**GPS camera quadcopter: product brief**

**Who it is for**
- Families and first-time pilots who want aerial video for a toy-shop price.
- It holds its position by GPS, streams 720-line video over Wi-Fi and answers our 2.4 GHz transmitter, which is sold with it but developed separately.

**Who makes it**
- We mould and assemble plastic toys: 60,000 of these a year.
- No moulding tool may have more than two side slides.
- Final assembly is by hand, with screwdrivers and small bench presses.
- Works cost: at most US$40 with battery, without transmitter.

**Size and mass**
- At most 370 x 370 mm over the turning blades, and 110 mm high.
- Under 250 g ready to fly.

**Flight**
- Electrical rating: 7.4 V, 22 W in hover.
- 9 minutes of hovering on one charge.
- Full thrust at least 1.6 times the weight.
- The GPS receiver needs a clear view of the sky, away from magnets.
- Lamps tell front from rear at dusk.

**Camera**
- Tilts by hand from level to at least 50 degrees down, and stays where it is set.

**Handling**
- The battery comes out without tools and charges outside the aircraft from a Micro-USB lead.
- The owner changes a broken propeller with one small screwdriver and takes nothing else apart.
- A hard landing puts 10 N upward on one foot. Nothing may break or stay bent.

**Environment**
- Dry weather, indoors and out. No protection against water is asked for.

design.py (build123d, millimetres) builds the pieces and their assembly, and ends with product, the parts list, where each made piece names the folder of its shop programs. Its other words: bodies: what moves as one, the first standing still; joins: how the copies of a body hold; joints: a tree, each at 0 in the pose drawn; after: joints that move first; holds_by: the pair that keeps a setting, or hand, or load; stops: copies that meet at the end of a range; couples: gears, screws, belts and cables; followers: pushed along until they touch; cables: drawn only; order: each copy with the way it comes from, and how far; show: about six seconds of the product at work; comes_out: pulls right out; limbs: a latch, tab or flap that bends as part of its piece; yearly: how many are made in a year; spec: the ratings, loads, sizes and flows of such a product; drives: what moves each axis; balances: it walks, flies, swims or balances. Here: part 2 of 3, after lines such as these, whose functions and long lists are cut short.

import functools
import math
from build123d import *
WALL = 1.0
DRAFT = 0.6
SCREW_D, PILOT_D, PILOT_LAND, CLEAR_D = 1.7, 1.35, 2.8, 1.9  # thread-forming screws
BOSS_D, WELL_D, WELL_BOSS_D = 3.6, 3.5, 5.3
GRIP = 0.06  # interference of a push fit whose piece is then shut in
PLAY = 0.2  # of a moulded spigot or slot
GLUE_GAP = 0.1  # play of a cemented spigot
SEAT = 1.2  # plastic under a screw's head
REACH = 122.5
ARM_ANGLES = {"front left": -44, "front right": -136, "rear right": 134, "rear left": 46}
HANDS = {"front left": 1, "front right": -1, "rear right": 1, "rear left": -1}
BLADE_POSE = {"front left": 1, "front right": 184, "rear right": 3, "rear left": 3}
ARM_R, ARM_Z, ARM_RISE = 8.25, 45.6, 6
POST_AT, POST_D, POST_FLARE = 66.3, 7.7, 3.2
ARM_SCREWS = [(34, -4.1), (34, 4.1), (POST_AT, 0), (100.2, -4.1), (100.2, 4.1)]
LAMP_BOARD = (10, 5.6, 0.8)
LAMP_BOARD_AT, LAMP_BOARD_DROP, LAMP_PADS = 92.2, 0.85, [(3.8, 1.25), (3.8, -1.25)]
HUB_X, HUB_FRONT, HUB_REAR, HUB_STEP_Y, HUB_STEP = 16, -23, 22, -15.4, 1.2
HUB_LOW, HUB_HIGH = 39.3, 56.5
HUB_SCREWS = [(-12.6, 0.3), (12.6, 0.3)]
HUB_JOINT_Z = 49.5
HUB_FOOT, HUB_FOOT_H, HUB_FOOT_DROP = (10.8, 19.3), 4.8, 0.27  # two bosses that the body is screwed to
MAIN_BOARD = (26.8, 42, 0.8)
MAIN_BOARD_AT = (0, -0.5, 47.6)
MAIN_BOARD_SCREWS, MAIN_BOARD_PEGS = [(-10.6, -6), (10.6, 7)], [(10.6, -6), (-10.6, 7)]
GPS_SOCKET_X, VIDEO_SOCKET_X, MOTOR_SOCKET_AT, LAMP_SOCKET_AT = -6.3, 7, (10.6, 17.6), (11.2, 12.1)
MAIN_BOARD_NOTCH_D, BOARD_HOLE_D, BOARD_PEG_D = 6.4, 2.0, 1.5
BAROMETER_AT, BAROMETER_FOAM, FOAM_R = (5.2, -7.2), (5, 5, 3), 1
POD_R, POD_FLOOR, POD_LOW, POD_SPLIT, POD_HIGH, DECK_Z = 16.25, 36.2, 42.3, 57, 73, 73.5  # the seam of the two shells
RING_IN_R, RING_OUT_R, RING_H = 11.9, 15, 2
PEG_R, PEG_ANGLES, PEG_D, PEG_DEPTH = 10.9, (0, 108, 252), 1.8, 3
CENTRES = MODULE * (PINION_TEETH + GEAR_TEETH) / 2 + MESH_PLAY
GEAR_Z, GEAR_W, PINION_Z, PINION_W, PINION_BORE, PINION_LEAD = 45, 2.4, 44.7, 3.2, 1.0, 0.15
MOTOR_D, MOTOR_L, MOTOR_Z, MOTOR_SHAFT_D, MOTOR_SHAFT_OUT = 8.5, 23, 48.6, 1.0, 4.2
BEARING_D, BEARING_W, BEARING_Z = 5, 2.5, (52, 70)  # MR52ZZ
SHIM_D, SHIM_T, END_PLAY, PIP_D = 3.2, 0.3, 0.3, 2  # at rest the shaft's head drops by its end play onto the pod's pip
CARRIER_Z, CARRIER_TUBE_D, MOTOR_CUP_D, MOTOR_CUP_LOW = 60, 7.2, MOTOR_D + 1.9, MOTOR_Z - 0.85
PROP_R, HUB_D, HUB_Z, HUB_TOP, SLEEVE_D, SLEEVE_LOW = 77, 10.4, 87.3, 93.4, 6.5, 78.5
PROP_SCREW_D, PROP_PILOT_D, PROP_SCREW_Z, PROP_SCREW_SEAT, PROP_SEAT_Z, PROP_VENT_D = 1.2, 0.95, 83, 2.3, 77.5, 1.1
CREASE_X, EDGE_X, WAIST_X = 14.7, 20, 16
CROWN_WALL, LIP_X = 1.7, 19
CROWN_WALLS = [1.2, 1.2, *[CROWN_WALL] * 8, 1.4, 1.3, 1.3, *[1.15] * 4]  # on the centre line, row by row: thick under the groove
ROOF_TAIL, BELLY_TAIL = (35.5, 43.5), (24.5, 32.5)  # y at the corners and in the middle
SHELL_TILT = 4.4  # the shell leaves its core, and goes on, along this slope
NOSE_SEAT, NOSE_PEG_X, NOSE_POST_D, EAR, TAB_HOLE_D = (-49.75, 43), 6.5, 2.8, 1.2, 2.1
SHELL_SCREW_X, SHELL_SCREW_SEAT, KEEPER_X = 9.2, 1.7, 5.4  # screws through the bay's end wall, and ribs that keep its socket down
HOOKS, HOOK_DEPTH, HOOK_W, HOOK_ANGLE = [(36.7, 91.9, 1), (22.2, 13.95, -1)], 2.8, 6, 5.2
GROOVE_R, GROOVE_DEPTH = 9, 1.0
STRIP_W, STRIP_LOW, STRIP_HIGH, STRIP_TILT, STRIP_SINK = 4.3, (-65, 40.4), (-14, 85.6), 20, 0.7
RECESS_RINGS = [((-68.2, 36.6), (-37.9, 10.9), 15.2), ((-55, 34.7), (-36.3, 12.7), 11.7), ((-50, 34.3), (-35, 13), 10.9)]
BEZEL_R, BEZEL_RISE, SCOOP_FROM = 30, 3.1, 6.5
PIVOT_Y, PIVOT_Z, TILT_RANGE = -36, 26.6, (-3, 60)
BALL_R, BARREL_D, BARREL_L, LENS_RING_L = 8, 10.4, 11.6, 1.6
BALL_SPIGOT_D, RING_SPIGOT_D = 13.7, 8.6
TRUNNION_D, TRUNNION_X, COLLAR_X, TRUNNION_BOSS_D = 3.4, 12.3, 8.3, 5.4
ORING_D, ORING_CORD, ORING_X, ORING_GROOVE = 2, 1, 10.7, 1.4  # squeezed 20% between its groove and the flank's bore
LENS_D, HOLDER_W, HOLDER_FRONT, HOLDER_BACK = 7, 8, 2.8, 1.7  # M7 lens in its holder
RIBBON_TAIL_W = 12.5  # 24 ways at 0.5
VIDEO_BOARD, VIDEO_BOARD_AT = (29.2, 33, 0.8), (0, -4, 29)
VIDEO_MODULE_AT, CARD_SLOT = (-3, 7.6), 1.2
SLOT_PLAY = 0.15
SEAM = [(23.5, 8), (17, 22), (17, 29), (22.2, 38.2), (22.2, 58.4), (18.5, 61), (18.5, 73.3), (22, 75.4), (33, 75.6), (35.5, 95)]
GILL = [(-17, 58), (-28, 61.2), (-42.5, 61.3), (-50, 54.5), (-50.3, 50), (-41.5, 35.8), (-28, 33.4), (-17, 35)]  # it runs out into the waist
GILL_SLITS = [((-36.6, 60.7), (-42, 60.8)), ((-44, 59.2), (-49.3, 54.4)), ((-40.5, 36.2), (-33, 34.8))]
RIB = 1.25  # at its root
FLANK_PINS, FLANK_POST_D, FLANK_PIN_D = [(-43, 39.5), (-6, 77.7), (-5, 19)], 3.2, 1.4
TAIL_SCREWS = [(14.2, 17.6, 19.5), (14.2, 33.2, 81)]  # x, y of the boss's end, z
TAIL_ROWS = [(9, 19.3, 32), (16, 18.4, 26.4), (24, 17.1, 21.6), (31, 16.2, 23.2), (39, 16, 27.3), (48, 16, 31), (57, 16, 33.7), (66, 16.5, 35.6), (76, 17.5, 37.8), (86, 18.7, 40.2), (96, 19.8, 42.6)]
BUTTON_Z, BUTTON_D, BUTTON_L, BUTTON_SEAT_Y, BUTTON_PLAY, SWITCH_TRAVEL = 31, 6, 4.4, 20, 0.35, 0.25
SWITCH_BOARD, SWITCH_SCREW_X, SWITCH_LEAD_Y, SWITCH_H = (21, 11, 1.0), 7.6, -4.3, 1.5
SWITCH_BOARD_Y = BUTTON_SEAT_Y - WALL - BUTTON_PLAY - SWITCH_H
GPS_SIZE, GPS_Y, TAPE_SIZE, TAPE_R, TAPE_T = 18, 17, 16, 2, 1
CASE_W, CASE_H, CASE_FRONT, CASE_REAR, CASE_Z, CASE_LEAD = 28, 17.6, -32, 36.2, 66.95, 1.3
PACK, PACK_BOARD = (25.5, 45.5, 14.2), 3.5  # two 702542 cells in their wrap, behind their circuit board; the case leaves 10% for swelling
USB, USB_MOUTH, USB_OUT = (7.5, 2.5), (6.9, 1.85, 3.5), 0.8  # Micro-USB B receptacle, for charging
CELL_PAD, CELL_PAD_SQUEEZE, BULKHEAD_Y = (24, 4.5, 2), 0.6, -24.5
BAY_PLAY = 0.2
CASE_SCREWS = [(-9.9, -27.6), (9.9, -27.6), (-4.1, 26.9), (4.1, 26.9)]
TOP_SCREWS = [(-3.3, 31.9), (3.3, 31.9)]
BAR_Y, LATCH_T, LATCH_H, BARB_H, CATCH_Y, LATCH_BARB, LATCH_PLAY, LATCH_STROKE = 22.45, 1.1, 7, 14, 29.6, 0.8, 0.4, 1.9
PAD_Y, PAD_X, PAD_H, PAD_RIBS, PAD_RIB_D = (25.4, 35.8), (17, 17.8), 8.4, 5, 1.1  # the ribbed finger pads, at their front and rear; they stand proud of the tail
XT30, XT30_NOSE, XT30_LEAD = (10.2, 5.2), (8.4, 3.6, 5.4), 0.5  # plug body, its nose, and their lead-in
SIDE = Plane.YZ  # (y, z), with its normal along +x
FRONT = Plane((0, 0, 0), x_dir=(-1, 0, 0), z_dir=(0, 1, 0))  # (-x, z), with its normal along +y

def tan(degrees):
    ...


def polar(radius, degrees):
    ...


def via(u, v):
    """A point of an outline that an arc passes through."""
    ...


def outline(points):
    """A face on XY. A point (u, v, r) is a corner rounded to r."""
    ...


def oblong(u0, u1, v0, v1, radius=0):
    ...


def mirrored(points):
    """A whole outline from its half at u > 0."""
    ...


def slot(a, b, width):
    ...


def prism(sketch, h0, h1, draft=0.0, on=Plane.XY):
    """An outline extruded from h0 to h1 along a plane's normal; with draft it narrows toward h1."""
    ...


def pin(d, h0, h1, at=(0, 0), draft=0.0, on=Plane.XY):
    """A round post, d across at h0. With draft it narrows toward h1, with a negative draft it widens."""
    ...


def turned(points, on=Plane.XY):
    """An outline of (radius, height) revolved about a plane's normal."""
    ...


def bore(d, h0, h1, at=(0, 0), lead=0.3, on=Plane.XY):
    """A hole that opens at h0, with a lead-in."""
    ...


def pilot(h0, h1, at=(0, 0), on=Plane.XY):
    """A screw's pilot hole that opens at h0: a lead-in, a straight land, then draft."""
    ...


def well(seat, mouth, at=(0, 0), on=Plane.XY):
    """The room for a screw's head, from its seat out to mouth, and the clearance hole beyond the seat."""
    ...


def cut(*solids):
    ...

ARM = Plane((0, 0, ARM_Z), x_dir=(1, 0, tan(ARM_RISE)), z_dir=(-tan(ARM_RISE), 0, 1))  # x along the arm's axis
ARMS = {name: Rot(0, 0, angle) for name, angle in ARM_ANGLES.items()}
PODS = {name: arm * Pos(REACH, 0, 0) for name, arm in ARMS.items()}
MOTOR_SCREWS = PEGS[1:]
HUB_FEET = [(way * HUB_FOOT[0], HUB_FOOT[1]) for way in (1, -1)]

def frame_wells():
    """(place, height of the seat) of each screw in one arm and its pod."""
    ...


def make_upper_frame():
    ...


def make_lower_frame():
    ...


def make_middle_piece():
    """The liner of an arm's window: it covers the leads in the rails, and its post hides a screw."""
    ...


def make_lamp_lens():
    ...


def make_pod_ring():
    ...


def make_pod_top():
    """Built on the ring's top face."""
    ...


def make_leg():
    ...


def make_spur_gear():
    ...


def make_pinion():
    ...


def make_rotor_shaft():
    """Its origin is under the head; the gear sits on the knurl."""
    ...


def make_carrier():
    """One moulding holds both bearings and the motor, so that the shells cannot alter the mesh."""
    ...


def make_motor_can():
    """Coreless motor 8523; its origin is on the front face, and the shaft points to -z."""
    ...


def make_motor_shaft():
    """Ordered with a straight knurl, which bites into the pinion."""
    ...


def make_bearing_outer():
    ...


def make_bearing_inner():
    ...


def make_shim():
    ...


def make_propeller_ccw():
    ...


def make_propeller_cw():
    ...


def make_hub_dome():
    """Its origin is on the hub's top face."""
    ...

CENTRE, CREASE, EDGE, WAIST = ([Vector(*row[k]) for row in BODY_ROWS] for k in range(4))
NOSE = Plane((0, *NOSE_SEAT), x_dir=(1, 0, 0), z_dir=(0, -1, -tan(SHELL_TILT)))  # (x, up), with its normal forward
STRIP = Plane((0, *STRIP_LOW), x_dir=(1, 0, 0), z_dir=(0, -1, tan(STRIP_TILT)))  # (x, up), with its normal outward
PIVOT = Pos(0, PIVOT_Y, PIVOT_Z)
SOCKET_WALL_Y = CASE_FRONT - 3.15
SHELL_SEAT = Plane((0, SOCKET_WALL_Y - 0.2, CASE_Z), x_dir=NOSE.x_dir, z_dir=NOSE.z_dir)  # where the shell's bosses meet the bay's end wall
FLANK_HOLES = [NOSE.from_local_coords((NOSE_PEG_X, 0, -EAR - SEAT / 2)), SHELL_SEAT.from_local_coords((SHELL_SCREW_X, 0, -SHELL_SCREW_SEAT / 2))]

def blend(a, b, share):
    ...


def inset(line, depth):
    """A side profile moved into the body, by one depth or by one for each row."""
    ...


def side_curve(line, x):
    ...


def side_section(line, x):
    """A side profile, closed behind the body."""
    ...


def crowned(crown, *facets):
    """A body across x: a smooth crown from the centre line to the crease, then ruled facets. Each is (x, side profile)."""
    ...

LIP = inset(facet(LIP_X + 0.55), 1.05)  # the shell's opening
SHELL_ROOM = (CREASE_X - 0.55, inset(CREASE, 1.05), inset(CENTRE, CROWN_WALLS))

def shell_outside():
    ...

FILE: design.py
@functools.cache
def shell_middle():
    """The body up to the middle of the shell's wall."""
    return crowned((CREASE_X - 0.3, inset(CREASE, 0.55), inset(CENTRE, [wall - 0.6 for wall in CROWN_WALLS])), (EDGE_X - 0.1, inset(EDGE, -0.01)), (EDGE_X + 8, inset(EDGE, -0.01)))


def beyond_tails():
    """What lies behind the rounded ends of the roof and the belly."""
    ends = []
    for (corner, middle), low, high in ((BELLY_TAIL, -10, 50), (ROOF_TAIL, 50, 120)):
        ends.append(prism([(-40, corner - 6), (-EDGE_X - 0.7, corner - 0.5), via(0, middle), (EDGE_X + 0.7, corner - 0.5), (40, corner - 6), (40, 80), (-40, 80)], low, high))
    return ends


def recess(grow=0.0, past=0.0):
    """The camera's funnel in the chin."""
    rings = []
    for top, bottom, half in RECESS_RINGS:
        top, bottom = Vector(0, *top), Vector(0, *bottom)
        plane = Plane((top + bottom) / 2, x_dir=(1, 0, 0), z_dir=Vector(1, 0, 0).cross(top - bottom))
        stretch = (top - bottom).length / (top - bottom).Z
        rings.append(Wire.make_ellipse(half + grow, (top - bottom).length / 2 + grow * stretch, plane))
    if past:
        rings = [rings[0].moved(Pos(NOSE.z_dir * 8)), *rings, rings[-1].moved(Pos(NOSE.z_dir * -past))]
    return Solid.make_loft(rings, ruled=True)


def strip_slot(grow=0.0):
    """The strip's opening, which widens inward."""
    length, half = STRIP.to_local_coords(Vector(0, *STRIP_HIGH)).Y, STRIP_W / 2 + grow
    return prism(slot((0, STRIP_W / 2 - 0.7), (0, length - STRIP_W / 2), 2 * half + 1.3), -50, 14, DRAFT, STRIP)


def groove():
    """The shallow dish round the strip."""
    line = side_curve(CENTRE, 0)
    start, end = (line.param_at_point(line.closest_points(Vertex(0, *p))[0]) for p in (STRIP_HIGH, STRIP_LOW))
    lifts = [(start + (end - start) * k / 14, 0) for k in range(14)]
    lifts = [(start - 10 / line.length, 1.6), *lifts, *((end + run / line.length, lift) for run, lift in ((-2, 0), (1.5, 0.35), (5, 1.5)))]
    path = Edge.make_spline([line @ at + (line % at).cross(Vector(1, 0, 0)) * (GROOVE_R - GROOVE_DEPTH + lift) for at, lift in lifts])
    return Solid.sweep(Face(Wire.make_circle(GROOVE_R, Plane(path @ 0, x_dir=Vector(-1, 0, 0).cross(path % 0), z_dir=path % 0))), Wire([path]))


def hook_wedge(y, z, start, end):
    """The side view of a hook's wedge, between two distances behind its tip."""
    half = lambda run: WALL / 2 + run * tan(HOOK_ANGLE)
    return [(y + start, z - half(start)), (y + end, z - half(end)), (y + end, z + half(end)), (y + start, z + half(start))]


def hook_rib(y, z, side):
    """A rib under the roof or on the belly, which runs out along the shell's draw and is forked behind."""
    rear, edge, run = y + HOOK_DEPTH, z - side * (1.5 * WALL + HOOK_DEPTH * tan(HOOK_ANGLE)), 58
    rib = [(rear, edge), (rear - run, edge - run * tan(SHELL_TILT + side * DRAFT)), (rear - run, edge + side * 9), (rear, edge + side * 9)]
    return (prism(rib, -1, 1, on=SIDE) & prism(oblong(-WALL / 2, WALL / 2, 0, 110), rear, rear - run, -0.52, FRONT) & shell_middle()) - prism(hook_wedge(y, z, -0.3, 4), -2, 2, on=SIDE)


def make_shell():
    """Nose, roof and belly in one silver piece."""
    with BuildPart() as shell:
        add(shell_outside())
        cut(*beyond_tails())
        cut(crowned(SHELL_ROOM, (LIP_X, LIP), (2 * EDGE_X - LIP_X, blend(LIP, EDGE, 2))))
        add([hook_rib(*hook) for hook in HOOKS])
        cut(groove())
        cut(strip_slot())
        # The funnel's collar
        add(recess(WALL) & shell_middle())
        # On each side a peg for the bezel and the flank, a boss for the screw, and a rib over the battery socket's flange
        for way in (1, -1):
            peg, screw, keeper = (way * NOSE_PEG_X, 0), (way * SHELL_SCREW_X, 0), way * KEEPER_X
            add(pin(NOSE_POST_D, 0, 22, peg, -DRAFT, NOSE) & shell_middle())
            add([pin(PEG_D, 0, -EAR, peg, on=NOSE), pin(PEG_D, -EAR, -EAR - SEAT - 0.8, peg, 4, NOSE)])
            add(pin(BOSS_D, 0, 26, screw, -DRAFT, SHELL_SEAT) & shell_middle())
            cut(pilot(0, 10, screw, SHELL_SEAT))
            add(prism(oblong(keeper - RIB / 2, keeper + RIB / 2, XT30[1] / 2 + 0.75, 14), -0.3, 18, -DRAFT, SHELL_SEAT) & shell_middle())
        cut(recess(past=0.3))
    return shell.part


def centre_band(outer, inner):
    """The room between two depths under the shell's centre line."""
    return Solid.extrude(Face(side_section(inset(CENTRE, outer), -6)), (12, 0, 0)) - Solid.extrude(Face(side_section(inset(CENTRE, inner), -7)), (14, 0, 0))


def make_strip():
    with BuildPart() as strip:
        add(centre_band(STRIP_SINK, CROWN_WALL + 0.6) & strip_slot(-GLUE_GAP / 2))
        # Its flange lies behind the shell's wall
        add(centre_band(CROWN_WALL + 0.3, CROWN_WALL + 1.3) & strip_slot(WALL) & prism(oblong(-9, 9, 0.6, 99), -60, 20, on=STRIP))
    return strip.part


def bezel_ball(inset=0.0):
    top, bottom = (Vector(0, *p) for p in RECESS_RINGS[-1][:2])
    outward = Vector(1, 0, 0).cross(top - bottom).normalized()
    return Solid.make_sphere(BEZEL_R - inset).moved(Pos((top + bottom) / 2 + outward * (BEZEL_RISE - BEZEL_R)))


def make_bezel():
    """The black dome in the funnel; the ends of its slot are the camera's stops."""
    (top, bottom, half), r = RECESS_RINGS[-1], BARREL_D / 2 + 0.05
    high, low = (NOSE.to_local_coords(Vector(0, *p)) for p in (top, bottom))
    with BuildPart() as bezel:
        with BuildSketch(NOSE.offset(low.Z - 0.3)):
            with Locations((0, (high.Y + low.Y) / 2)):
                Ellipse(half - 0.15, (high.Y - low.Y) / 2 - 0.15)
        extrude(amount=22)
        add(bezel_ball(), mode=Mode.INTERSECT)
        cut(bezel_ball(WALL))
        # Its ear is pushed on the shell's two pegs, and the flanks' tabs shut it in
        add(prism(mirrored([(3.2, high.Y - 2.3), (3.2, -4.5), (NOSE_PEG_X + 2.3, -2.3, 1), (NOSE_PEG_X + 2.3, 2.3, 1)]), 0, -EAR, on=NOSE))
        cut(*(pin(PEG_D - GRIP / 2, 1, -2, (x, 0), on=NOSE) for x in (-NOSE_PEG_X, NOSE_PEG_X)))
        # Two feet pass a push on the dome to the flanks' trunnion bosses
        pivot = NOSE.to_local_coords(PIVOT.position)
        for way in (1, -1):
            foot = oblong(way * (COLLAR_X + 0.4), way * (COLLAR_X + 1.6), pivot.Y - 1.3, pivot.Y + 1.3)
            add(prism(foot, 0, pivot.Z + TRUNNION_BOSS_D / 2 + PLAY, DRAFT, NOSE) & bezel_ball(WALL / 2))
        # The scoop at the slot's lower end runs in to the ball, between two cheeks
        outer, cheek = r + 1.2, [(0, 0), polar(14, 180), polar(14, 180 - TILT_RANGE[1])]
        trough = (pin(2 * outer, 0, -14, on=FRONT) & prism(oblong(-9, 9, -14, 0), 0, -9)).fuse(prism(cheek, -outer, outer, on=SIDE))
        add(trough.moved(PIVOT * Rot(TILT_RANGE[1], 0, 0) * Pos(0, -SCOOP_FROM)) & bezel_ball(WALL / 2))
        cut(*(pin(2 * r, 0, -20, on=FRONT).moved(PIVOT * Rot(tilt, 0, 0)) for tilt in TILT_RANGE))
        cut(prism([(0, 0), *(polar(20, 180 + tilt) for tilt in TILT_RANGE)], -r - 0.15, r + 0.15, on=SIDE).moved(PIVOT))
    return bezel.part


def camera_ball():
    """Each trunnion has a collar, a journal, the friction ring's groove, and a lip that keeps the ring on."""
    journal, neck, inner, outer = TRUNNION_D / 2, ORING_D / 2, ORING_X - ORING_GROOVE / 2, ORING_X + ORING_GROOVE / 2
    trunnion = [(0, 0), (2.75, 0), (2.75, COLLAR_X), (journal, COLLAR_X), (journal, inner), (neck, inner), (neck, outer),
                (neck + 0.4, outer), (neck + 0.4, TRUNNION_X - 0.3), (neck + 0.1, TRUNNION_X), (0, TRUNNION_X)]
    return Solid.make_sphere(BALL_R).fuse(turned(trunnion, SIDE), turned(trunnion, SIDE.reverse()))


def make_camera_eye():
    """The ball's front half, with the lens barrel; its origin is the pivot, and it looks toward -y."""
    with BuildPart() as eye:
        add(camera_ball())
        split(bisect_by=Plane.XZ, keep=Keep.TOP)
        add([pin(BARREL_D, -BARREL_L, -4, draft=-DRAFT, on=FRONT), pin(RING_SPIGOT_D, -BARREL_L, -BARREL_L - 1.2, on=FRONT)])
        # Seats for the back's spigot, the holder and the lens
        cut(bore(BALL_SPIGOT_D + GLUE_GAP, 0, -1.5, lead=0.1, on=FRONT), prism(oblong(*(v * (HOLDER_W + PLAY) / 2 for v in (-1, 1, -1, 1))), 0, -HOLDER_FRONT, on=FRONT))
        cut(pin(LENS_D + PLAY, 1 - BARREL_L, 0, draft=-DRAFT, on=FRONT), pin(LENS_D - 0.6, -BARREL_L - 1.3, 0, on=FRONT))
    return eye.part


def make_camera_back():
    with BuildPart() as back:
        add(camera_ball())
        split(bisect_by=Plane.XZ, keep=Keep.BOTTOM)
        add(turned([(0, 0), (BALL_SPIGOT_D / 2, 0), (BALL_SPIGOT_D / 2, -1.1), (BALL_SPIGOT_D / 2 - 0.2, -1.4), (0, -1.4)], FRONT))
        cut(turned([(0, -2), (5.9, -2), (5.83, 3.6), via(3.4, 6), (0, 6.9)], FRONT))
        # Two ribs press the camera module home, and a slit passes the ribbon's tail
        for x in (-3.6, 3.6):
            add(prism(oblong(x - 0.55, x + 0.55, -6.5, 6.5), BALL_R, HOLDER_BACK, DRAFT, FRONT) & Solid.make_sphere(BALL_R - 0.5))
        half = (RIBBON_TAIL_W + PLAY) / 2
        cut(prism(oblong(-half, half, -0.65, 0.65), 0, BALL_R + 1, DRAFT, FRONT), prism(oblong(-BALL_R, BALL_R, -0.65, 0.65), 0, -2, on=FRONT))
    return back.part


def make_lens_ring():
    """Its origin is on the barrel's shoulder."""
    inner, outer = (RING_SPIGOT_D + GLUE_GAP) / 2, BARREL_D / 2 + 0.05
    with BuildPart() as bright:
        add(turned([(inner, 0), (outer, 0), (outer, LENS_RING_L, 0.35), (inner, LENS_RING_L, 0.35)]))
    return bright.part


def dish(inset=0.0):
    """All that lies outside the left flank, which sinks from the shell's lip to a flat waist."""
    rows = [(0, WAIST_X), (0.55, WAIST_X + 1.25), (1, LIP_X - 0.1), (1.45, LIP_X + 2)]
    return Solid.make_loft([side_section(blend(WAIST, LIP, share), x - inset) for share, x in rows])


def behind_seam(shift=0.0):
    return [*((y + shift, z) for y, z in SEAM), (70, SEAM[-1][1]), (70, SEAM[0][1])]


def frame_slot():
    """The flank's slot, open to the rear; its end hugs the front arm."""
    low, high = HUB_LOW - SLOT_PLAY, HUB_HIGH + SLOT_PLAY
    with BuildSketch() as opening:
        with Locations((HUB_STEP_Y - 0.2, (low + high) / 2)):
            Ellipse(12.1, (high - low) / 2)
            Rectangle(50, high - low, align=(Align.MIN, Align.CENTER))
    return opening.face()


def grown(points, by):
    return outline(points).outer_wire().offset_2d(by, Kind.INTERSECTION)


BAY_LOW, BAY_HIGH = CASE_Z - CASE_H / 2, CASE_Z + CASE_H / 2 + BAY_PLAY
FLANK_ROOT, FLANK_DRAFT = LIP_X + 0.5, 0.51
LEDGE_TOP = HUB_LOW - 0.2
LEDGE_SEAT = LEDGE_TOP - RIB + (FLANK_ROOT - HUB_FOOT[0]) * tan(FLANK_DRAFT)  # under the head of a hub screw


def flank_rib(section, end):
    return prism(section, FLANK_ROOT, end, FLANK_DRAFT, SIDE)


def flank_ribs():
    (board_w, board_l, board_t), (_, board_y, board_z) = VIDEO_BOARD, VIDEO_BOARD_AT
    front, rear, side = board_y - board_l / 2, board_y + board_l / 2, CASE_W / 2 + BAY_PLAY
    stop, wall, wall_top = HUB_FRONT - RIB, SOCKET_WALL_Y + RIB / 2, CASE_Z + 3.6
    floor, shelf = (BAY_LOW - RIB + 0.07, BAY_LOW + 0.03), (CASE_Z - 4.8, CASE_Z - 4.8 + RIB)
    pad = lambda plane, w0, w1: [tuple(plane.from_local_coords((0, v, w)))[1:] for v, w in ((-2.5, w0 + 0.1), (2.5, w0 + 0.1), (2.5, w1 - 0.1), (-2.5, w1 - 0.1))]
    land = lambda base, face: [(HUB_FRONT - 0.5, base), (HUB_FRONT + 7, base), (HUB_FRONT + 2, face), (HUB_FRONT - 0.5, face)]
    ribs = [(oblong(wall, 22, *floor), 11),  # the bay's floor rail, which brings the plug level with its socket
            (oblong(-14, 31, BAY_HIGH, BAY_HIGH + RIB), 12),  # its roof rail
            (oblong(GPS_Y - TAPE_SIZE / 2, GPS_Y + TAPE_SIZE / 2, BAY_HIGH, BAY_HIGH + RIB), 0),  # the shelf for the GPS module
            (oblong(SOCKET_WALL_Y, SOCKET_WALL_Y + RIB, floor[0], wall_top), 0),  # the bay's end wall
            (pad(SHELL_SEAT, 0, -SHELL_SCREW_SEAT), SHELL_SCREW_X - 2.3),  # its pad under the shell's screw
            (oblong(wall, 18.3, *shelf), side), (oblong(-28, 18.3, CASE_Z + 5, CASE_Z + 5 + WALL), side),  # the side guides
            *((oblong(wall, CASE_FRONT + 0.08, *z), SHELL_SCREW_X + 2) for z in (shelf, (wall_top - RIB, wall_top))),  # the cartridge's stops
            ([(stop, LEDGE_TOP - RIB), (21.9, LEDGE_TOP - RIB), (21.9, LEDGE_TOP), (HUB_FRONT, LEDGE_TOP), (HUB_FRONT, LEDGE_TOP + 1.4), (stop, LEDGE_TOP + 1.4)], 11),  # the frame's ledge and stop
            (oblong(HUB_FOOT[1] - 2.6, 21.9, LEDGE_TOP - RIB, LEDGE_TOP), HUB_FOOT[0] - 2.2),  # its tab for the hub screw
            (land(LEDGE_TOP - 0.8, HUB_LOW + 0.07), 11), (land(floor[0] + 0.8, HUB_HIGH - 0.07), 11),  # two ramps that pinch the hub's front
            (oblong(front - RIB, rear + RIB, board_z - RIB, board_z + board_t + RIB), board_w / 2 - CARD_SLOT),  # the video board's rail
            (pad(NOSE, -EAR, -EAR - SEAT), NOSE_PEG_X - 2.6)]  # the tab for the shell's peg
    # Two gussets brace the end wall: one in the bay's floor, one ahead of it under the socket
    gussets = [(floor, [(0, wall), (12, wall + 10), (20, wall + 10), (20, wall)]), (shelf, [(0, wall), (17, wall - 9), (20, wall - 9), (20, wall)])]
    return [*(flank_rib(*rib) for rib in ribs), *(flank_rib(oblong(wall - 12, wall + 12, *z), 0) & prism(plan, 0, 99) for z, plan in gussets)]

@functools.cache
def flank():
    """The left flank with its half of the battery bay, without the pins that locate it on the right one."""
    (board_w, board_l, board_t), (_, board_y, board_z) = VIDEO_BOARD, VIDEO_BOARD_AT
    root = FLANK_ROOT
    with BuildPart() as side:
        add(Solid.extrude(Face(side_section(inset(LIP, 0.15), WAIST_X - 2)), (root - WAIST_X + 2, 0, 0)))
        cut(prism(behind_seam(), 0, 30, on=SIDE))
        add(dish(WALL), mode=Mode.INTERSECT)
        add(prism(Face(grown(GILL, WALL)), WAIST_X - WALL, root, on=SIDE))
        add(flank_ribs())
        add([pin(FLANK_POST_D, 0, root, at, -DRAFT, SIDE) for at in FLANK_PINS])
        add(pin(TRUNNION_BOSS_D, COLLAR_X + PLAY, root, (PIVOT_Y, PIVOT_Z), -DRAFT, SIDE))
        for x, y, z in TAIL_SCREWS:
            add(prism(oblong(y - 7, y + 0.05, z - BOSS_D / 2, z + BOSS_D / 2), root, x - BOSS_D / 2, DRAFT, SIDE))
        cut(dish())
        # The gill, with its three slits
        cut(prism(GILL, WAIST_X, root, on=SIDE))
        cut(*(prism(slot(a, b, WALL), WAIST_X - 2, WAIST_X + 0.01, on=SIDE) for a, b in GILL_SLITS))
        cut(prism(frame_slot(), WAIST_X - WALL - 0.1, root, on=SIDE))
        # Seats for the camera, the video board, the socket and the screws
        cut(bore(TRUNNION_D + PLAY, COLLAR_X + PLAY, ORING_X + ORING_GROOVE / 2, (PIVOT_Y, PIVOT_Z), 0.25, SIDE))
        cut(pin(TRUNNION_D + PLAY, ORING_X + ORING_GROOVE / 2, WAIST_X, (PIVOT_Y, PIVOT_Z), 2, SIDE))
        cut(prism(oblong(board_y - board_l / 2 - 0.1, board_y + board_l / 2 + 0.1, board_z - PLAY / 2, board_z + board_t + PLAY / 2), 0, board_w / 2 + 0.15, on=SIDE))
        cut(prism(oblong(SOCKET_WALL_Y - 1, SOCKET_WALL_Y + 2, CASE_Z - XT30[1] / 2 - 0.08, CASE_Z + 6), -1, XT30[0] / 2 + 0.1, DRAFT, SIDE))
        cut(*(pin(TAB_HOLE_D, at.Y - 2, at.Y + 2, (-at.X, at.Z), on=FRONT) for at in FLANK_HOLES))
        cut(prism(slot((0, HUB_FOOT[1]), HUB_FOOT, CLEAR_D), LEDGE_TOP - 2, LEDGE_TOP + 1))
        cut(*(pilot(y + 0.05, y - 6.4, (-x, z), FRONT) for x, y, z in TAIL_SCREWS))
    return side.part


def make_left_flank():
    with BuildPart() as side:
        add(flank())
        for at in FLANK_PINS:
            add([pin(FLANK_PIN_D, 0, -2.2, at, on=SIDE), pin(FLANK_PIN_D, -2.2, -2.6, at, 30, SIDE)])
    return side.part


def make_right_flank():
    with BuildPart() as side:
        add(flank())
        mirror(about=Plane.YZ, mode=Mode.REPLACE)
        for at in FLANK_PINS:
            cut(bore(FLANK_PIN_D - GRIP / 2, 0, -2.9, at, 0.15, SIDE), pin(FLANK_PIN_D - GRIP / 2, -2.9, -8, at, 2, SIDE))
    return side.part


def tail(inset=0.0):
    """The body's rounded rear end."""
    sections = []
    for z, half, rear in TAIL_ROWS:
        x, y, front = half - inset, rear - inset * 1.3, 8 - inset
        flare = (y - 6 - front) * tan(DRAFT) - 0.04
        corner = lambda way: Edge.make_bezier((way * (x - 0.04), y - 6, z), (way * (x - 0.1), y - 0.6, z), (way * (x - 1.5), y, z), (0, y, z))
        sides = Wire.make_polygon([(x - 0.04, y - 6, z), (x + flare, front, z), (-x - flare, front, z), (0.04 - x, y - 6, z)], close=False)
        sections.append(Wire([*sides.edges(), corner(-1), corner(1)]))
    return Solid.make_loft(sections)


def shell_room_height(y, roof):
    """(x, z) of the shell's inside at its centre, crease and lip."""
    rows = []
    for x, line in ((0, SHELL_ROOM[2]), (SHELL_ROOM[0], SHELL_ROOM[1]), (LIP_X, LIP)):
        curve = side_curve(line, x)
        near = min((curve @ (k / 500) for k in (range(150) if roof else range(350, 501))), key=lambda p: abs(p.Y - y))
        rows.append((x, near.Z + (-0.15 if roof else 0.15)))
    return rows


@functools.cache
def tail_outline():
    top, bottom = shell_room_height(33, True), shell_room_height(30, False)
    flip = lambda p: (-p[0], p[1])
    right = [bottom[1], bottom[2], (EDGE_X + 2, bottom[2][1] + 1), (EDGE_X + 2, top[2][1] - 2), top[2], top[1]]
    return [*right, via(*top[0]), *map(flip, reversed(right)), via(*bottom[0])]


def battery_door():
    half = CASE_W / 2 + BAY_PLAY
    return oblong(-half, half, BAY_LOW - BAY_PLAY, BAY_HIGH + 0.05, 0.4)


def pad_notch(grow=0.0):
    """The side view of the notches that the cartridge's finger pads stand out of."""
    front, half = PAD_Y[0] - 1.2 - grow, PAD_H / 2 + 0.3 + grow
    return [(front, CASE_Z - half, 1.2), (front + 30, CASE_Z - half - 30 * tan(DRAFT)), (front + 30, CASE_Z + half + 30 * tan(DRAFT)), (front, CASE_Z + half, 1.2)]


def arm_notches():
    """Where the rear arms pass the housing's sides."""
    with BuildSketch() as notch:
        with Locations((HUB_X + 0.6, ARM_Z + 2.4)):
            Ellipse(12.2, ARM_R + 0.15, rotation=8)
    return prism(notch.face(), -40, 40, on=SIDE)


def make_rear_housing():
    with BuildPart() as cover:
        add(tail())
        cut(tail(WALL))
        add(prism(behind_seam(0.1), -30, 30, on=SIDE), mode=Mode.INTERSECT)
        inside = tail(WALL / 2)
        # Screw wells, pads that hold the frame, the button's sleeve and the switch board's bosses
        for way in (1, -1):
            add([pin(WELL_BOSS_D, y, 50, (way * x, z), -DRAFT, FRONT) & inside for x, y, z in TAIL_SCREWS])
            add(prism(oblong(way * 6.5, way * 7.65, HUB_LOW, HUB_HIGH - 0.2), 40, HUB_REAR, DRAFT, FRONT) & inside)
            add(pin(BOSS_D, SWITCH_BOARD_Y, 40, (way * SWITCH_SCREW_X, BUTTON_Z), -DRAFT, FRONT) & inside)
            # The latch's catch, which the notch parts into an upper and a lower lug
            add(prism(oblong(way * CASE_W / 2, way * EDGE_X, CASE_Z - BARB_H / 2, CASE_Z + BARB_H / 2), CATCH_Y, 40, -DRAFT, FRONT) & inside)
        add(pin(BUTTON_D + 2.3, BUTTON_SEAT_Y, 40, (0, BUTTON_Z), -DRAFT, FRONT) & inside)
        add(prism(tail_outline(), 10, 50, on=FRONT), mode=Mode.INTERSECT)
        for way in (1, -1):
            cut(*(well(y + SEAT, 50, (way * x, z), FRONT) for x, y, z in TAIL_SCREWS))
            cut(pilot(SWITCH_BOARD_Y, SWITCH_BOARD_Y + 4.6, (way * SWITCH_SCREW_X, BUTTON_Z), FRONT))
        cut(pin(BUTTON_D + 0.4, 10, 30, (0, BUTTON_Z), DRAFT, FRONT), prism(battery_door(), 25, 50, on=FRONT))
        cut(arm_notches(), prism(pad_notch(), -30, 30, on=SIDE))
        # Wedges that hold the shell's ends
        for y, z, _ in HOOKS:
            add(prism(hook_wedge(y, z, 0, 8), -HOOK_W, HOOK_W, on=SIDE) & prism(oblong(-HOOK_W / 2, HOOK_W / 2, 0, 110), y, 50, -DRAFT, FRONT) & inside)
    return cover.part


def make_power_button():
    """Its origin is on the shoulder that rests on the sleeve; +z is outward."""
    r = BUTTON_D / 2 - 0.03
    with BuildPart() as button:
        add(turned([(0, -WALL), (r + 1, -WALL), (r + 1, 0), (r, 0), (r - 0.06, BUTTON_L, 0.6), (0, BUTTON_L + 0.2)]))
        cut(turned([(0.7, -WALL), (r - 1.05, -WALL), (r - 1.1, BUTTON_L - 1.1), (0.75, BUTTON_L - 1.1)]))
    return button.part


# ---------------------------------------------------------------- battery cartridge, built about its middle height

CASE = Pos(0, 0, CASE_Z)
CASE_JOINT = -1.6
TOP_X = 8.2  # half the width of the top's box, between the latches
TOP_PAD, TOP_WALL = 2.7, 1.1
PACK_FRONT = BULKHEAD_Y + CELL_PAD[2] - CELL_PAD_SQUEEZE
PACK_AT = (0, PACK_FRONT + PACK[1] / 2, WALL + (PACK[2] - CASE_H) / 2)
USB_Y = PACK_FRONT + PACK_BOARD / 2


def case_nose(side, inset=0.0):
    """What lies behind the chamfer that leads the case into the door."""
    y, z = CASE_FRONT + CASE_LEAD + inset * math.sqrt(2), CASE_H / 2
    return prism([(y - z - 1, -side), (y + 1, side * (z + 1)), (CASE_REAR + 1, side * (z + 1)), (CASE_REAR + 1, -side)], -CASE_W, CASE_W, on=SIDE)


def case_half(side):
    """A tray, open behind the pack, where the top closes it."""
    x, z = CASE_W / 2, side * CASE_H / 2
    with BuildPart() as half:
        add(prism([(-x, CASE_FRONT, 1.5), (x, CASE_FRONT, 1.5), (x, CASE_REAR - 1.2), (-x, CASE_REAR - 1.2)], 0, z, DRAFT) & case_nose(side))
        for room in (oblong(WALL - x, x - WALL, CASE_FRONT + WALL, BAR_Y + 1, 0.5), oblong(-x - 1, x + 1, BAR_Y - 0.1, CASE_REAR)):
            cut(prism(room, 0, z - side * WALL, DRAFT) & case_nose(side, WALL))
        # The plug's nose passes the front wall; a bulkhead, notched for the leads, backs the plug and takes the pack's whole end
        cut(prism(oblong(-(XT30_NOSE[0] + PLAY) / 2, (XT30_NOSE[0] + PLAY) / 2, CASE_FRONT - 1, CASE_FRONT + 1.5), 0, side * (XT30_NOSE[1] + PLAY) / 2))
        add(prism(oblong(0.5 - x, x - 0.5, BULKHEAD_Y - WALL, BULKHEAD_Y), 0, z - side * 0.5, -DRAFT))
        cut(prism(oblong(-3.6, 3.6, BULKHEAD_Y - 2, BULKHEAD_Y + 1), 0, side * 1.1))
        for at, boss in zip(TOP_SCREWS, CASE_SCREWS[2:]):
            add([pin(WELL_BOSS_D, z - side * TOP_PAD, z - side * 0.5, at), prism(slot(at, boss, 3), z - side * TOP_PAD, z - side * 0.5)])
            cut(well(z - side * (TOP_PAD - WALL), z + side, at))
    return half.part


def make_case_upper():
    with BuildPart() as half:
        add(case_half(1))
        for x, y in CASE_SCREWS:
            add(pin(BOSS_D, CASE_JOINT, CASE_H / 2 - 0.5, (x, y), -DRAFT))
            if y < 0:
                add(prism(oblong(x - 1.3, x + 1.3, y, BULKHEAD_Y - 0.5), 0, CASE_H / 2 - 0.5, -DRAFT))
            cut(pilot(CASE_JOINT, CASE_JOINT + 6.4, (x, y)))
    return half.part


def make_case_lower():
    with BuildPart() as half:
        add(case_half(-1))
        for x, y in CASE_SCREWS:
            add(pin(WELL_BOSS_D, CASE_JOINT + 0.6, 0.5 - CASE_H / 2, (x, y), -DRAFT))
            if y < 0:
                add(prism(oblong(x, math.copysign(CASE_W / 2 - 0.5, x), y - 1.7, BULKHEAD_Y - 0.5), 0.5 - CASE_H / 2, CASE_JOINT, DRAFT))
            cut(pin(BOSS_D + PLAY, CASE_JOINT, 0, (x, y)), well(CASE_JOINT - SEAT, -CASE_H, (x, y)))
        # The charging port's slot; it is long enough ahead that the pads, not the port, take a knock
        cut(prism(oblong(-USB[0] / 2 - 0.3, USB[0] / 2 + 0.3, USB_Y - USB[1] / 2 - 0.8, USB_Y + USB[1] / 2 + 0.3, 0.5), -CASE_H, 0))
    return half.part


def latch():
    """The left latch above the parting: a springy wing and arm, a tall barb, a hollow finger pad with ribs, and a lip that is its stop."""
    x, wing, barb = CASE_W / 2, BAR_Y + 0.3, CATCH_Y - LATCH_PLAY
    inner, (front, rear), (x0, x1) = x - LATCH_T, PAD_Y, PAD_X
    with BuildPart() as tab:
        arm = [(TOP_X - 0.5, wing), (x, wing, 1.5), (x, rear - 1), (inner, rear - 1), (inner, wing + LATCH_T, 0.5), (TOP_X - 0.5, wing + LATCH_T)]
        add([prism(arm, 0, LATCH_H / 2, DRAFT), prism(oblong(TOP_X + LATCH_STROKE, x, rear - TOP_WALL, rear), 0, PAD_H / 2, DRAFT)])
        add(prism([(inner, front), (x0, front, 1), (x1, rear, 1), (inner, rear)], 0, PAD_H / 2, DRAFT))
        for k in range(PAD_RIBS):
            share = (k + 0.7) / (PAD_RIBS + 0.4)
            add(pin(PAD_RIB_D, 0, PAD_H / 2 - 0.4, (x0 + (x1 - x0) * share - 0.1, front + (rear - front) * share), DRAFT))
        cut(prism([(x + 0.15, front + TOP_WALL), (x0 - WALL + 0.1, front + TOP_WALL), (x1 - WALL, rear - TOP_WALL), (x + 0.15, rear - TOP_WALL)], PAD_H / 2, 0, DRAFT))
        add(prism([(inner, front), (x, front), (x + LATCH_BARB, barb - 0.6), (x + LATCH_BARB, barb), (inner, barb)], 0, BARB_H / 2, DRAFT))
    return tab.part


def make_battery_top():
    """The cartridge's rear end. Its two pads are pinched to free it and to draw it out."""
    room = CASE_H / 2 - WALL - 0.05
    with BuildPart() as top:
        add(prism(oblong(-TOP_X, TOP_X, BAR_Y, CASE_REAR - 0.3), 0, room, DRAFT))
        cut(prism(oblong(TOP_WALL - TOP_X, TOP_X - TOP_WALL, BAR_Y + TOP_WALL, CASE_REAR - 1.05), room, 0, DRAFT))
        add(prism(oblong(-TOP_X, TOP_X, CASE_REAR - 1.15, CASE_REAR), 0, CASE_H / 2, DRAFT))
        for at in TOP_SCREWS:
            add(pin(BOSS_D + 0.1, 0, CASE_H / 2 - TOP_PAD, at, DRAFT))
            add(prism(oblong(at[0] - 0.55, at[0] + 0.55, at[1], CASE_REAR - 0.5), 0, 4.5, DRAFT))
        add([latch(), latch().mirror(Plane.YZ)])
        mirror(about=Plane.XY)
        cut(*(pin(PILOT_D, -room, room, at) for at in TOP_SCREWS))
    return top.part


# ---------------------------------------------------------------- boards

def board(size, radius, holes=()):
    with BuildPart() as bare:
        with BuildSketch():
            RectangleRounded(size[0], size[1], radius)
            for at, d in holes:
                with Locations(at):
                    Circle(d / 2, mode=Mode.SUBTRACT)
        extrude(amount=size[2])
    return bare.part


def main_board_notches():
    return [(x - MAIN_BOARD_AT[0], y - MAIN_BOARD_AT[1]) for x, y in HUB_SCREWS]


def make_main_board():
    holes = [(at, BOARD_HOLE_D) for at in MAIN_BOARD_SCREWS] + [(at, BOARD_PEG_D + 0.3) for at in MAIN_BOARD_PEGS]
    return board(MAIN_BOARD, 1.5, holes + [(at, MAIN_BOARD_NOTCH_D) for at in main_board_notches()])


def make_video_board():
    return board(VIDEO_BOARD, 0.5)


def make_switch_board():
    return board(SWITCH_BOARD, 1.5, [((x, 0), BOARD_HOLE_D) for x in (-SWITCH_SCREW_X, SWITCH_SCREW_X)])


def make_lamp_board():
    return board(LAMP_BOARD, 0.5)


def make_gps_tape():
    return board((TAPE_SIZE, TAPE_SIZE, TAPE_T), TAPE_R)


def make_cell_pad():
    return board(CELL_PAD, FOAM_R)


def make_barometer_foam():
    """Open-cell, stuck down along two edges: it keeps draughts and light off the sensor."""
    return board(BAROMETER_FOAM, FOAM_R)


# ---------------------------------------------------------------- bought parts

def make_screw(d, length):
    """Pan-head, cross-recessed, for plastics."""
    r, head, high = d / 2, 0.95 * d, 0.83 * d
    with BuildPart() as screw:
        add(turned([(0, -length), (0.18 * r, -length), (r, 0.8 * d - length), (r, 0), (head, 0), (head, 0.58 * high), (0.68 * head, high), (0, high)]))
        for angle in (0, 90):
            cut(prism([(-0.55 * d, high), (-0.15 * d, 0.3 * high), (0.15 * d, 0.3 * high), (0.55 * d, high)], -0.11 * d, 0.11 * d, on=Plane.XZ).rotate(Axis.Z, angle))
    return screw.part


def make_o_ring():
    with BuildPart() as seal:
        Torus((ORING_D + ORING_CORD) / 2, ORING_CORD / 2)
    return seal.part


def make_camera_module():
    """Lens, holder and sensor; its origin is the camera's pivot."""
    front = 1.1 - BARREL_L
    with BuildPart() as module:
        add(prism(oblong(-HOLDER_W / 2, HOLDER_W / 2, -HOLDER_W / 2, HOLDER_W / 2), -HOLDER_FRONT, HOLDER_BACK, on=FRONT))
        add(turned([(0, front + 0.35), via(0.36, front + 0.41), (0.7, front + 0.6), (0.9, front + 0.6), (0.9, front + 0.3), (2.9, front + 0.15), (2.9, front), (LENS_D / 2, front), (LENS_D / 2, 0), (0, 0)], FRONT))
    return module.part


def make_gps_module():
    """Shield can, receiver board with compass, and ceramic patch."""
    with BuildPart() as module:
        for side, low, high in ((GPS_SIZE - 2, 0, 2.2), (GPS_SIZE, 2.2, 3), (15, 3, 7)):
            with BuildSketch(Plane.XY.offset(low)):
                RectangleRounded(side, side, 1.5)
            extrude(amount=high - low)
    return module.part


def make_cell_pack():
    """Its circuit board lies across the front end, with the charging port downward."""
    low, (width, height, depth) = -PACK[2] / 2 - USB_OUT, USB_MOUTH
    port = Plane((0, USB_Y - PACK_AT[1], 0))
    with BuildPart() as pack:
        Box(*PACK)
        fillet(pack.edges().filter_by(Axis.Y), 2)
        add(prism(oblong(-USB[0] / 2, USB[0] / 2, -USB[1] / 2, USB[1] / 2, 0.5), low, 0, on=port))
        cut(prism(mirrored([(width / 2 - 0.75, -height / 2), (width / 2, 0.75 - height / 2), (width / 2, height / 2)]), low, low + depth, on=port))
    return pack.part


def xt30(size, h0, h1, grow=0.0, draft=0.0):
    """An XT30 section, keyed by its two bevelled corners."""
    w, h = size[0] / 2 + grow, size[1] / 2 + grow
    return prism([(-w, -h), (w - 0.9, -h), (w, 0.9 - h), (w, h - 0.9), (w - 0.9, h), (-w, h)], h0, h1, draft, FRONT)


def make_battery_plug():
    """XT30, female; its origin is on the cartridge's front face."""
    tip = -XT30_NOSE[2]
    with BuildPart() as plug:
        add([xt30(XT30, WALL + 0.05, BULKHEAD_Y - WALL - CASE_FRONT - 0.1), xt30(XT30_NOSE, tip + XT30_LEAD, WALL + 0.05), xt30(XT30_NOSE, tip + XT30_LEAD, tip, draft=35)])
        cut(*(bore(2.04, tip, 0, (x, 0), 0.2, FRONT) for x in (-2.5, 2.5)))
    return plug.part


def make_battery_socket():
    """Male, of XT30 pattern, with two flanges for the bay's end wall."""
    mouth = -0.15
    with BuildPart() as socket:
        add(xt30(XT30, -10, mouth))
        for y in (SOCKET_WALL_Y - CASE_FRONT - WALL, SOCKET_WALL_Y - CASE_FRONT + RIB):
            add(prism(oblong(-6.6, 6.6, -3.2, 3.2), y, y + WALL, on=FRONT))
        cut(xt30(XT30_NOSE, -XT30_NOSE[2] - 0.15, 0, 0.08), xt30(XT30_NOSE, mouth, mouth - XT30_LEAD, XT30_LEAD, 45))
        add([turned([(0, -6), (1, -6), (1, -1.4), (0.6, -1), (0, -1)], FRONT).moved(Pos(x, 0, 0)) for x in (-2.5, 2.5)])
    return socket.part


def header(width, length, height, mouth):
    """A side-entry socket standing on z = 0, with its mouth at y = 0."""
    with BuildPart() as socket:
        add(prism(oblong(-width / 2, width / 2, 0, length), 0, height))
        cut(plug(height, mouth, 0))
    return socket.part


def plug(height, mouth, grip):
    """The plug that fills a socket's mouth (width, height, depth), with a key along its top."""
    w, h, depth = mouth[0] + (0.04 if grip else 0), *mouth[1:]
    low = (height - h) / 2
    with BuildPart() as body:
        add(prism(mirrored([(w / 2, low), (w / 2, low + h - 0.4), (w / 2 - 0.6, low + h)]), 0, depth, on=FRONT))
        if grip:
            add(prism(oblong(-w / 2 - 0.4, w / 2 + 0.4, -grip, 0), 0.1, height - 0.1))
    return body.part


SH6, SH4 = (8, 4.25, 2.9, (6.6, 1.9, 3)), (6, 4.25, 2.9, (4.6, 1.9, 3))
EZMATE, SUR = (4.2, 1.2, 4.5, (3.2, 3.6, 0.9)), (3.8, 1.7, 2, (2.6, 1.3, 1.3))  # these two stand with their mouths off the board
SH4_PINS = (-1.5, -0.5, 0.5, 1.5)


def make_switch_body():
    with BuildPart() as body:
        add(prism(oblong(-2.6, 2.6, -2.6, 2.6, 0.8), 0, SWITCH_H - 0.45))
        cut(pin(2.1, 0.3, SWITCH_H))
    return body.part


def make_switch_plunger():
    with BuildPart() as plunger:
        add(pin(2, 0.3 + SWITCH_TRAVEL, SWITCH_H))
    return plunger.part


# ---------------------------------------------------------------- assembly

UP, DOWN, FORWARD, BACK, TO_RIGHT = [0, 0, 1], [0, 0, -1], [0, -1, 0], [0, 1, 0], [-1, 0, 0]
CORNERS = list(ARMS)
ROTORS = {name: PODS[name] * Rot(0, 0, BLADE_POSE[name]) for name in CORNERS}
MOTORS = {name: PODS[name] * Pos(-CENTRES, 0, MOTOR_Z) for name in CORNERS}
HEAD_DOWN, HEAD_BACK, HEAD_FORWARD = Rot(180, 0, 0), Rot(-90, 0, 0), Rot(90, 0, 0)
BOARD_TOP = Pos(MAIN_BOARD_AT) * Pos(0, 0, MAIN_BOARD[2])
GPS_SOCKET = BOARD_TOP * Pos(GPS_SOCKET_X, -MAIN_BOARD[1] / 2)
VIDEO_SOCKET = BOARD_TOP * Pos(VIDEO_SOCKET_X, -MAIN_BOARD[1] / 2)
BUTTON_SOCKET = Pos(MAIN_BOARD_AT) * Pos(0, MAIN_BOARD[1] / 2) * HEAD_DOWN
SWITCH = Pos(0, SWITCH_BOARD_Y, BUTTON_Z) * HEAD_BACK
GPS_Z = BAY_HIGH + RIB - 0.1
LAMP = ARM.location * Pos(LAMP_BOARD_AT, 0, -LAMP_BOARD_DROP)
QUARTERS = {name: [math.copysign(1, v) for v in polar(1, angle)] for name, angle in ARM_ANGLES.items()}
CELL_PADS = [*(CASE * Pos(0, BULKHEAD_Y, z) * HEAD_BACK for z in (-4, 4)),
             *(CASE * Pos(0, PACK_AT[1] + way * (PACK[1] - CELL_PAD[1] - 3) / 2, CASE_H / 2 - WALL) * HEAD_DOWN for way in (1, -1))]


def under_board(name, at, size):
    """The place of a socket under the main board, at one arm's corner, with its mouth downward."""
    (x, y), (_, depth, length, _) = QUARTERS[name], size
    return Pos(MAIN_BOARD_AT) * Pos(x * at[0], y * at[1], -depth) * Rot(0, 0, 90 * x) * HEAD_FORWARD * Pos(0, 0, -length / 2)


MOTOR_SOCKETS = {name: under_board(name, MOTOR_SOCKET_AT, EZMATE) for name in CORNERS}
LAMP_SOCKETS = {name: under_board(name, LAMP_SOCKET_AT, SUR) for name in CORNERS}

if __name__ == "__main__":
    middle_piece, lamp_lens, lamp_board, leg = make_middle_piece(), make_lamp_lens(), make_lamp_board(), make_leg()
    pod_ring, pod_top, hub_dome, ccw, cw = make_pod_ring(), make_pod_top(), make_hub_dome(), make_propeller_ccw(), make_propeller_cw()
    carrier, spur_gear, pinion, rotor_shaft, shim = make_carrier(), make_spur_gear(), make_pinion(), make_rotor_shaft(), make_shim()
    motor_can, motor_shaft, bearing_outer, bearing_inner = make_motor_can(), make_motor_shaft(), make_bearing_outer(), make_bearing_inner()
    screw = {length: make_screw(SCREW_D, length) for length in (5, 6, 7, 9)}
    rotor_screw, o_ring, socket_4, plug_4 = make_screw(PROP_SCREW_D, 5), make_o_ring(), header(*SH4), plug(*SH4[2:], 2)
    motor_socket, motor_plug, lamp_socket, lamp_plug, cell_pad = header(*EZMATE), plug(*EZMATE[2:], 0.6), header(*SUR), plug(*SUR[2:], 0.9), make_cell_pad()
    assembly = Compound(children=[
        Location() * make_upper_frame(),  # Upper frame-1
        Location() * make_lower_frame(),  # Lower frame-1
        *[arm * middle_piece for arm in ARMS.values()],  # Middle piece
        *[ARMS[name] * lamp_lens for name in CORNERS[:2]],  # Front lens
        *[ARMS[name] * lamp_lens for name in CORNERS[2:]],  # Rear lens
        *[arm * LAMP * lamp_board for arm in ARMS.values()],  # Lamp board
        *[pod * leg for pod in PODS.values()],  # Leg
        *[pod * Pos(0, 0, DECK_Z) * pod_ring for pod in PODS.values()],  # Pod ring
        *[pod * Pos(0, 0, DECK_Z + RING_H) * pod_top for pod in PODS.values()],  # Pod top
        *[pod * carrier for pod in PODS.values()],  # Carrier
        *[motor * motor_can for motor in MOTORS.values()],  # Motor can
        *[motor * motor_shaft for motor in MOTORS.values()],  # Motor shaft
        *[pod * Pos(-CENTRES, 0, PINION_Z) * pinion for pod in PODS.values()],  # Pinion
        *[pod * Pos(0, 0, GEAR_Z) * spur_gear for pod in PODS.values()],  # Spur gear
        *[rotor * Pos(0, 0, GEAR_Z) * rotor_shaft for rotor in ROTORS.values()],  # Rotor shaft
        *[pod * Pos(0, 0, BEARING_Z[0] - SHIM_T) * shim for pod in PODS.values()],  # Shim
        *[pod * Pos(0, 0, z) * bearing_outer for pod in PODS.values() for z in BEARING_Z],  # Bearing outer ring
        *[pod * Pos(0, 0, z) * bearing_inner for pod in PODS.values() for z in BEARING_Z],  # Bearing inner ring
        *[ROTORS[name] * ccw for name in CORNERS if HANDS[name] > 0],  # Propeller CCW
        *[ROTORS[name] * cw for name in CORNERS if HANDS[name] < 0],  # Propeller CW
        *[pod * Pos(0, 0, HUB_TOP) * hub_dome for pod in PODS.values()],  # Hub dome
        *[rotor * Pos(0, PROP_SCREW_SEAT, PROP_SCREW_Z) * HEAD_BACK * rotor_screw for rotor in ROTORS.values()],  # Rotor screw
        *[pod * Pos(*at, CARRIER_Z - SEAT) * HEAD_DOWN * screw[6] for pod in PODS.values() for at in MOTOR_SCREWS],  # Motor screw
        *[arm * Pos(*at, seat) * HEAD_DOWN * screw[7] for arm in ARMS.values() for at, seat in frame_wells()[:len(ARM_SCREWS)]],  # Frame screw
        *[Pos(*at, HUB_JOINT_Z - SEAT) * HEAD_DOWN * screw[7] for at in HUB_SCREWS],  # Frame screw
        *[arm * Pos(*at, seat) * HEAD_DOWN * screw[9] for arm in ARMS.values() for at, seat in frame_wells()[len(ARM_SCREWS):]],  # Pod screw
        Pos(MAIN_BOARD_AT) * make_main_board(),  # Main board-1
        *[Pos(MAIN_BOARD_AT) * Pos(at) * HEAD_DOWN * screw[5] for at in MAIN_BOARD_SCREWS],  # Board screw
        BOARD_TOP * Pos(BAROMETER_AT) * make_barometer_foam(),  # Barometer foam-1
        *[place * motor_socket for place in MOTOR_SOCKETS.values()],  # Motor header
        *[place * motor_plug for place in MOTOR_SOCKETS.values()],  # Motor plug
        *[place * lamp_socket for place in LAMP_SOCKETS.values()],  # Lamp header
        *[place * lamp_plug for place in LAMP_SOCKETS.values()],  # Lamp plug
        GPS_SOCKET * header(*SH6),  # GPS header-1
        GPS_SOCKET * plug(*SH6[2:], 2),  # GPS plug-1
        *[place * socket_4 for place in (VIDEO_SOCKET, BUTTON_SOCKET)],  # Signal header
        *[place * plug_4 for place in (VIDEO_SOCKET, BUTTON_SOCKET)],  # Signal plug
        Location() * make_shell(),  # Silver shell-1
        Location() * make_strip(),  # Dark strip-1
        Location() * make_bezel(),  # Camera bezel-1
        Location() * make_left_flank(),  # Left flank-1
        Location() * make_right_flank(),  # Right flank-1
        Location() * make_rear_housing(),  # Rear housing-1
        *[Pos(*at, LEDGE_SEAT) * HEAD_DOWN * screw[5] for at in HUB_FEET],  # Hub screw
        *[SHELL_SEAT.location * Pos(x, 0, -SHELL_SCREW_SEAT) * HEAD_DOWN * screw[7] for x in (-SHELL_SCREW_X, SHELL_SCREW_X)],  # Body screw
        *[Pos(way * x, y + SEAT, z) * HEAD_BACK * screw[7] for x, y, z in TAIL_SCREWS for way in (1, -1)],  # Body screw
        PIVOT * make_camera_eye(),  # Camera eye-1
        PIVOT * make_camera_back(),  # Camera back-1
        PIVOT * make_camera_module(),  # Camera module-1
        PIVOT * Pos(0, -BARREL_L, 0) * HEAD_FORWARD * make_lens_ring(),  # Lens ring-1

        *[PIVOT * Pos(way * ORING_X, 0, 0) * Rot(0, 90, 0) * o_ring for way in (1, -1)],  # Friction ring
        Pos(VIDEO_BOARD_AT) * make_video_board(),  # Video board-1
        Pos(0, GPS_Y, GPS_Z) * make_gps_tape(),  # GPS tape-1
        Pos(0, GPS_Y, GPS_Z + TAPE_T) * make_gps_module(),  # GPS module-1
        Pos(0, BUTTON_SEAT_Y, BUTTON_Z) * HEAD_BACK * make_power_button(),  # Power button-1
        SWITCH * Pos(0, 0, -SWITCH_BOARD[2]) * make_switch_board(),  # Switch board-1
        SWITCH * make_switch_body(),  # Switch body-1
        SWITCH * make_switch_plunger(),  # Switch plunger-1
        *[SWITCH * Pos(x, 0, -SWITCH_BOARD[2]) * HEAD_DOWN * screw[5] for x in (-SWITCH_SCREW_X, SWITCH_SCREW_X)],  # Board screw
        CASE * Pos(0, CASE_FRONT) * make_battery_socket(),  # Battery socket-1
        CASE * Pos(0, CASE_FRONT) * make_battery_plug(),  # Battery plug-1
        CASE * make_case_upper(),  # Battery upper half-1
        CASE * make_case_lower(),  # Battery lower half-1
        CASE * make_battery_top(),  # Battery top-1
        CASE * Pos(PACK_AT) * make_cell_pack(),  # Cell pack-1
        *[place * cell_pad for place in CELL_PADS],  # Cell pad
        *[CASE * Pos(*at, CASE_JOINT - SEAT) * HEAD_DOWN * screw[6] for at in CASE_SCREWS[:3]],  # Case screw
        CASE * Pos(*CASE_SCREWS[3], CASE_JOINT - SEAT) * HEAD_DOWN * screw[7],  # Long case screw-1
        *[CASE * turn * Pos(x, 0, CASE_H / 2 - TOP_PAD + WALL) * Pos(0, y) * screw[5] for turn in (Location(), Rot(0, 180, 0)) for x, y in TOP_SCREWS],  # Top screw
    ])


def copies(name, *numbers):
    return [f"{name}-{n}" for n in numbers]


def spot(place, *point):
    return [round(v, 3) for v in (place * Pos(*point)).position]


def heading(place, *way):
    return [round(b - a, 4) for a, b in zip((place * Pos(0, 0, 0)).position, (place * Pos(*way)).position)]


def put(names, way=None, travel=None):
    names = [names] if isinstance(names, str) else names
    return {"put": names, "from": way, "travel": travel} if way else {"put": names}


def lead(d, colour, points, first=None, last=None, on="airframe"):
    """A cable through points; first and last are the ways in which it leaves and arrives."""
    points = [Vector(*p) for p in points]
    ways = [sum(((b - a) / (b - a).length ** 2 for a, b in zip(points[max(k - 1, 0):k + 1], points[max(k - 1, 0) + 1:k + 2])), Vector()) for k in range(len(points))]
    ways[0], ways[-1] = Vector(*first) if first else ways[0], Vector(*last) if last else ways[-1]
    bodies = on if isinstance(on, list) else [on] * len(points)
    return {"d": d, "finish": f"{colour} plastic", "through": [[body, [round(v, 2) for v in p], [round(v, 3) for v in way.normalized()]] for body, p, way in zip(bodies, points, ways)]}


def bow(y, z, radius, start, end, x0=0, x1=0):
    """Points of a cable's bend about (y, z), one every 45 degrees, while it drifts from x0 to x1."""
    steps = abs(end - start) // 45
    turns = [polar(radius, start + (end - start) * k / steps) for k in range(steps + 1)]
    return [(x0 + (x1 - x0) * k / steps, y + u, z + v) for k, (u, v) in enumerate(turns)]


def arm_leads(name):
    """Two motor leads and two lamp leads, along the arm's upper rail and down round the board's edge to their plugs."""
    arm, along, (x, y) = ARMS[name], ARMS[name] * ARM.location, QUARTERS[name]
    rail = lambda t, at_post, high: [spot(along, s, across, up) for s, across, up in ((82, t, high), (POST_AT, at_post, high - 0.1), (50, t, high), (39, t, high))]
    leads = []
    for side, colour in zip((-1, 1), ("blue", "red") if HANDS[name] < 0 else ("white", "black")):
        motor, top, t, high = REACH - CENTRES, MOTOR_Z + MOTOR_L, 0.45 * side, 6.3
        start = [*(spot(arm, motor - back, out * side, top + up) for back, out, up in ((0, 1.5, 0.4), (0, 4.2, 0.4), (0.2, 6.9, -2.8), (2, 5.4, -8.4))),
                 spot(along, 106.5, 2.2 * side, 5), spot(along, 101, t, high - 0.1)]
        end = [spot(along, 33, t, 4.4), spot(along, 28.5, t + 1.2 * x * y, 0.2), spot(MOTOR_SOCKETS[name], 0.6 * side, -0.2, EZMATE[2])]
        leads.append(lead(0.8, colour, [*start, *rail(t, 2.45 * side, high), *end], last=(-x, 0, 0)))
    # Yellow joins the lamp's plus pad to pin 1 of its plug, and grey its return to pin 2: the pair takes a half twist in the hub
    for side, colour in ((1, "yellow"), (-1, "grey")):
        t, high = 1.25 * side, 6.05
        start = [spot(arm * LAMP, LAMP_PADS[0][0], t, LAMP_BOARD[2] + 0.3), *(spot(along, s, t, up) for s, up in ((98.4, 0.55), (100.4, 2.7), (98.4, 5), (93, high)))]
        end = [spot(along, 32, t, 5), spot(along, 25 + 0.5 * side * x * y, -1.5 * x * y, -1 - 0.5 * side * x * y), spot(along, 19.6, -0.5 * t - x * y, -4.6), spot(LAMP_SOCKETS[name], -0.4 * side, -0.9, SUR[2] / 2)]
        leads.append(lead(0.5, colour, [*start, *rail(t, 3.2 * side, high), *end], last=UP))
    return leads
